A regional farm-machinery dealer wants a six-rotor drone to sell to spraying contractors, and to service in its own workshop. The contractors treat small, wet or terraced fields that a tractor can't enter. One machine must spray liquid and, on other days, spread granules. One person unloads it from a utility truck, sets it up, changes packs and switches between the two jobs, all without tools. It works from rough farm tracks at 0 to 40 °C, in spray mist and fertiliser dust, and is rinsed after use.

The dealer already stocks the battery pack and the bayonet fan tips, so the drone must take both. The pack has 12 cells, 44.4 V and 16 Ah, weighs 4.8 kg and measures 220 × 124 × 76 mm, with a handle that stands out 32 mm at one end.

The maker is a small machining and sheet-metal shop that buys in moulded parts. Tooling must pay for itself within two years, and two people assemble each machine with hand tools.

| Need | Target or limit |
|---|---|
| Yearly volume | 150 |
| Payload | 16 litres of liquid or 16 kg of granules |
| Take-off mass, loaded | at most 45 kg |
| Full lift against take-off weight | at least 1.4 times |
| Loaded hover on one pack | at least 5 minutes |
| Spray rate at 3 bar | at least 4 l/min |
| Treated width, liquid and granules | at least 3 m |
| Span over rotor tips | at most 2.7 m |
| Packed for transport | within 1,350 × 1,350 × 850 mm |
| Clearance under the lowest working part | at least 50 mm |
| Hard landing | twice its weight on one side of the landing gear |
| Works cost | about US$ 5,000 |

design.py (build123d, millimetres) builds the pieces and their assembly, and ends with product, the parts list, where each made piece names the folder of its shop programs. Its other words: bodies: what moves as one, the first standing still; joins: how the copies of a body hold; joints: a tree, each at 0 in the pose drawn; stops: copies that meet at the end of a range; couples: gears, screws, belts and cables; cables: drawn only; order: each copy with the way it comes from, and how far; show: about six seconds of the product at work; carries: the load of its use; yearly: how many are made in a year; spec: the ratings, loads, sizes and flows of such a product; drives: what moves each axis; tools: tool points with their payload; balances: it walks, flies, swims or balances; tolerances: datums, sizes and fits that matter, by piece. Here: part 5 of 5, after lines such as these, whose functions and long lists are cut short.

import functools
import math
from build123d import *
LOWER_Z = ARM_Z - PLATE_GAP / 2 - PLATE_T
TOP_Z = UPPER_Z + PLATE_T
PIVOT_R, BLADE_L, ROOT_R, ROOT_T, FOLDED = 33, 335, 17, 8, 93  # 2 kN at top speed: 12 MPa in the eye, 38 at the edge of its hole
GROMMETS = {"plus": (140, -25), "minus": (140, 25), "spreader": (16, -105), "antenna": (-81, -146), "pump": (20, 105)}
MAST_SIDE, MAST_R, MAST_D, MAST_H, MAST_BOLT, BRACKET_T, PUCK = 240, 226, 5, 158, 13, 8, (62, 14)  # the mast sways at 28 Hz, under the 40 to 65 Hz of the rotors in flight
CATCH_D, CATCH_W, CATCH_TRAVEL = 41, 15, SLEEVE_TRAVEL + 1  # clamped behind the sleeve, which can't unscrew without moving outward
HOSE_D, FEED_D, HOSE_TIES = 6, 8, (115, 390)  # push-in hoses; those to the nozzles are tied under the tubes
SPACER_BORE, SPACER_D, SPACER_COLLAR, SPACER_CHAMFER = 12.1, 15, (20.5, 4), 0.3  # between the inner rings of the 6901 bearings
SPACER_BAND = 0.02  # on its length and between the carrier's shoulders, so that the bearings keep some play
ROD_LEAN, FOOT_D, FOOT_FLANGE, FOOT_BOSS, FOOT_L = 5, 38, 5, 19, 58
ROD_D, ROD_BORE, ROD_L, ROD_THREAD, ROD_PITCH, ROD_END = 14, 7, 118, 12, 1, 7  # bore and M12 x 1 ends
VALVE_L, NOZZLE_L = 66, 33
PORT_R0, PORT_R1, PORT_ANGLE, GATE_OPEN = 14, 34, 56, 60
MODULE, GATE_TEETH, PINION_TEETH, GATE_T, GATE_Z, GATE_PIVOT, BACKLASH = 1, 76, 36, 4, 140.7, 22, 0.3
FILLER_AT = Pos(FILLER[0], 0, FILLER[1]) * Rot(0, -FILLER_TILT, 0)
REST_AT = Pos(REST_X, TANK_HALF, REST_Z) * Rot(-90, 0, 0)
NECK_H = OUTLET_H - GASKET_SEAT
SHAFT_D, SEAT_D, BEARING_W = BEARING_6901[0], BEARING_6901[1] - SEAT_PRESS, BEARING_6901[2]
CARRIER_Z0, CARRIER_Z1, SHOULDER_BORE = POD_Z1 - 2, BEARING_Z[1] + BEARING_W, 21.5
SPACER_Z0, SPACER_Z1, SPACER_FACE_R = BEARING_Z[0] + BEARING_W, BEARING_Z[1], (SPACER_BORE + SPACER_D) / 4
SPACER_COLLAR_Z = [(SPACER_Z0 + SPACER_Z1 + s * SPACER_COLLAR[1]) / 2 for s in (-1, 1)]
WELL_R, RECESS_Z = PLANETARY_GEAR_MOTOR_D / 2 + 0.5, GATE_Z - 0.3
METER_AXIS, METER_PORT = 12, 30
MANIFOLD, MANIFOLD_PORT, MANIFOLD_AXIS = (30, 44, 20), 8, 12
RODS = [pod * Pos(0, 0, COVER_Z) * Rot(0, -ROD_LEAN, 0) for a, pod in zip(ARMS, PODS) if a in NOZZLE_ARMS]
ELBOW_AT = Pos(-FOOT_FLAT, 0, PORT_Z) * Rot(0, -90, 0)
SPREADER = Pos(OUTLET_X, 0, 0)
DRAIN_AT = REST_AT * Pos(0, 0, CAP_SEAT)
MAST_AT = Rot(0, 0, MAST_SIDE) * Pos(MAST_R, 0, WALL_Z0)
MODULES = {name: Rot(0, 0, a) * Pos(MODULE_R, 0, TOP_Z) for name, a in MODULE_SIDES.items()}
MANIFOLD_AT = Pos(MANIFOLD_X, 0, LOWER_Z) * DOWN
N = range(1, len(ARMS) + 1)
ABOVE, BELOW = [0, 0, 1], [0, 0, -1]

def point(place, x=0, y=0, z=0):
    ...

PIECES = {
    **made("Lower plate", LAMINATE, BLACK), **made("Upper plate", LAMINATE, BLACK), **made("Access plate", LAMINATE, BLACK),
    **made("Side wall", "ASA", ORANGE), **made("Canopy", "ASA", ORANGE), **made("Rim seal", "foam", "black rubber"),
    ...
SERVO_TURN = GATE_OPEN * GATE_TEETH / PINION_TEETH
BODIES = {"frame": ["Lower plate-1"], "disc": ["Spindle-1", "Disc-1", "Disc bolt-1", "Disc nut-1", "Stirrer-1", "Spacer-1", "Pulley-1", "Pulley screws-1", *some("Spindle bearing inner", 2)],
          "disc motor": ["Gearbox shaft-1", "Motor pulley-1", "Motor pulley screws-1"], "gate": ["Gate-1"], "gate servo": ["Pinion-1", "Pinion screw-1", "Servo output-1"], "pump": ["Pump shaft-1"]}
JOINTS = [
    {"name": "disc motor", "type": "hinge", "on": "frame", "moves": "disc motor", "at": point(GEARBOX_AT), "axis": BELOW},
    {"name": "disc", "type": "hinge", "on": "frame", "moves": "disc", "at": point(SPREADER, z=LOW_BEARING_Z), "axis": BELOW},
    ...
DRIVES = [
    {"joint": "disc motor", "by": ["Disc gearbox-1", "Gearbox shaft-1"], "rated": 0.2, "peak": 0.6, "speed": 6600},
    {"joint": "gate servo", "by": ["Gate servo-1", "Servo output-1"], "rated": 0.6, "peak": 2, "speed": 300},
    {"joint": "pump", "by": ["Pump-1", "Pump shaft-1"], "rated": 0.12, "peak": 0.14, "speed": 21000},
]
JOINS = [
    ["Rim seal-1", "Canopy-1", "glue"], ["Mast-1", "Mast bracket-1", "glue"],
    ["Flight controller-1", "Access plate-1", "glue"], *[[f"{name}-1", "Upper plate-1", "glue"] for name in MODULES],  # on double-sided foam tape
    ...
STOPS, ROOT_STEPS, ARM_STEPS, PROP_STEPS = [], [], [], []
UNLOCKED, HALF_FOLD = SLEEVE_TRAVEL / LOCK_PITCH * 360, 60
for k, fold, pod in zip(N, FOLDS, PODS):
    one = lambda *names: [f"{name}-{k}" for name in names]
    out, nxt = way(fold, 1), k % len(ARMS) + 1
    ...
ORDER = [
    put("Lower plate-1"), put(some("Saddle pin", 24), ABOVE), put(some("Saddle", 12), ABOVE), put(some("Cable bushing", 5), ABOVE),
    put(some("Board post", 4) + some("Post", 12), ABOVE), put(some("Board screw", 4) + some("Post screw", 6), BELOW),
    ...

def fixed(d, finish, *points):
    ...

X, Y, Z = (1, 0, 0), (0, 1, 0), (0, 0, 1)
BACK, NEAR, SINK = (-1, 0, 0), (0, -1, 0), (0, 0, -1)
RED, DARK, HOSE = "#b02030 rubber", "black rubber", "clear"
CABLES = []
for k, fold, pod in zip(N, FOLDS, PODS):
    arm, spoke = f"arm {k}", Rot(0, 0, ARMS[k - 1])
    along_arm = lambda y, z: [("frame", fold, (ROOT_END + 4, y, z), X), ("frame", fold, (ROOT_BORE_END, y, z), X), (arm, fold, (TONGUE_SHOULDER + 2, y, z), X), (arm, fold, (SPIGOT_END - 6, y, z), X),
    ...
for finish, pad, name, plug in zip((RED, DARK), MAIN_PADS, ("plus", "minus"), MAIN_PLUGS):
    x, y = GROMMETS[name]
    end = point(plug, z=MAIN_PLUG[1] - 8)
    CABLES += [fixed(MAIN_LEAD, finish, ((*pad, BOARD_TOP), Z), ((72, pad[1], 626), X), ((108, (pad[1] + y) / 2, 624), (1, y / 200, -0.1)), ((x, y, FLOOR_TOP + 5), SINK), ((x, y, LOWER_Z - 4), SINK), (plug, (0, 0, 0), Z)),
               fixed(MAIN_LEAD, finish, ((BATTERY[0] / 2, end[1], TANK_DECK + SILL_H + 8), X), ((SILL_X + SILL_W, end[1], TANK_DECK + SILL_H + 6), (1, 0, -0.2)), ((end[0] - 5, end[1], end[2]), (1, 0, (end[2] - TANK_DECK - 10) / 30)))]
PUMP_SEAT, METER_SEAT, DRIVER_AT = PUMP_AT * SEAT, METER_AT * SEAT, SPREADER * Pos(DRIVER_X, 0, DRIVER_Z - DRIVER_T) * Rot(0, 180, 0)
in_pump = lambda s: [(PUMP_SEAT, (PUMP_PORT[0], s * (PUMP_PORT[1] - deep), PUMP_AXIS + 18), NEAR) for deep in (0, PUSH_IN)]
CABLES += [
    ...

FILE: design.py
    fixed(2.5, DARK, (MAST_AT * Rot(0, 0, 130), (PUCK[0] / 2, 0, MAST_H + 5), (1, 0, -0.3)), ((-69, -180, 722), SINK), ((-80, -186, 688), (-0.6, -0.2, -0.75)), ((-104, -193, 655), SINK), ((-102, -193, 612), (0.2, 0, -1)),
          ((-84, -196, 570), (0.3, 0.3, -0.85)), ((-78, -168, 554), Y), ((*GROMMETS["antenna"], LOWER_Z - 4), Z), ((*GROMMETS["antenna"], TOP_Z - 6), Z), (MODULES["Bus hub"], (22, 6, 7), BACK)),
    fixed(FEED_D, HOSE, (DRAIN_AT, (21, 0, 13), X), ((42, 182, 338), (0, 0.3, -1)), ((15, 183, 245), (-0.45, -0.35, -0.8)), ((-35, 130, 200), (-0.85, -0.5, 0)), *in_pump(1)),
    fixed(FEED_D, HOSE, *in_pump(-1)[::-1], ((-80, 182, 385), (-0.05, -0.35, 1)), (METER_SEAT, (-METER_PORT, 0, METER_AXIS), X)),
    fixed(FEED_D, HOSE, (METER_SEAT, (METER_PORT, 0, METER_AXIS), X), ((68, 153, 484), Z), ((33, 151, 520), (-1, -0.15, 0.1)), ((-12, 112, 535), (-0.2, -1, 0.3)), ((-14, 52, 553), (-0.1, -1, 0.15)), ((-54, 4, 562), (-1, -0.15, 0.1)),
          (MANIFOLD_AT, (MANIFOLD[0] / 2, 0, MANIFOLD_AXIS), BACK)),
]

every = lambda joint, value: {joint.format(k): value for k in N}
product = {
    "name": "Agricultural spraying hexacopter with granule spreader",
    "yearly": 150,
    "pieces": PIECES,
    "bodies": BODIES,
    "joins": JOINS,
    "joints": JOINTS,
    "stops": STOPS,
    "couples": [{"follows": "disc", "drive": "disc motor", "between": ["Pulley-1", "Motor pulley-1"], "belt": "Belt-1"},
                {"follows": "gate", "drive": "gate servo", "ratio": PINION_TEETH / GATE_TEETH, "between": ["Gate-1", "Pinion-1"]}],
    "drives": DRIVES,
    "tools": [{"on": "Tank-1", "at": [0, 0, 370], "payload_kg": 16}],
    "balances": True,
    "cables": CABLES,
    "order": ORDER,
    "tolerances": {"Rotor spacer": {"datums": [[SPACER_FACE_R, 0, SPACER_Z0]],
                                    "features": [{"at": [SPACER_FACE_R, 0, SPACER_Z1], "place": SPACER_BAND}, {"at": [0, 0, SPACER_COLLAR_Z[0]], "d": SPACER_BORE, "size": "H11"}]},
                   "Stator carrier": {"features": [{"at": [(SHOULDER_BORE + SEAT_D) / 4, 0, z], "place": SPACER_BAND} for z in (SPACER_Z0, SPACER_Z1)]}},
    "show": [
        {"move": every("catch {}", CATCH_TRAVEL), "seconds": 0.3},
        {"move": every("lock {}", UNLOCKED), "seconds": 0.4},
        {"move": every("fold {}", 100), "seconds": 0.8},
        {"move": every("fold {}", 0), "seconds": 0.8},
        {"move": every("lock {}", 0) | every("keeper {}", 120), "seconds": 0.4},
        {"move": every("catch {}", 0) | every("blade {}a", FOLDED) | every("blade {}b", FOLDED), "seconds": 0.7},
        {"move": every("rotor {}", 720), "seconds": 0.7},
        {"move": every("rotor {}", 2160) | {"pump": 1440}, "seconds": 1.1, "steady": True},
        {"move": every("rotor {}", 3600) | {"disc motor": 1440, "gate servo": SERVO_TURN}, "seconds": 1.1, "steady": True},
        {"move": every("rotor {}", 4320) | {"disc motor": 1800, "gate servo": 0}, "seconds": 0.7},
    ],
    "carries": [{"on": ["Tank-1"], "newtons": 160}],
    "spec": {"grams": 21600, "volts": 44.4,
             "loads": [{"on": "Hub-1", "newtons": 105, "way": ABOVE}],  # a rotor's full thrust
             "flows": [{"of": "granules", "in": point(FILLER_AT, z=10), "out": point(SPREADER, 0, (PORT_R0 + PORT_R1) / 2, RECESS_Z - 2), "open": {"gate servo": SERVO_TURN}, "bore": 12},
                       {"of": "water", "bar": 0.03, "in": point(REST_AT, z=NECK_H - 3), "out": point(DRAIN_AT, 15, 0, 13), "bore": 4},
                       {"of": "water", "bar": 3, "in": point(RODS[0] * ELBOW_AT, 15, 0, 13), "out": point(RODS[0], z=3 - FOOT_L - ROD_L - VALVE_L - NOZZLE_L), "bore": 1}]},
}
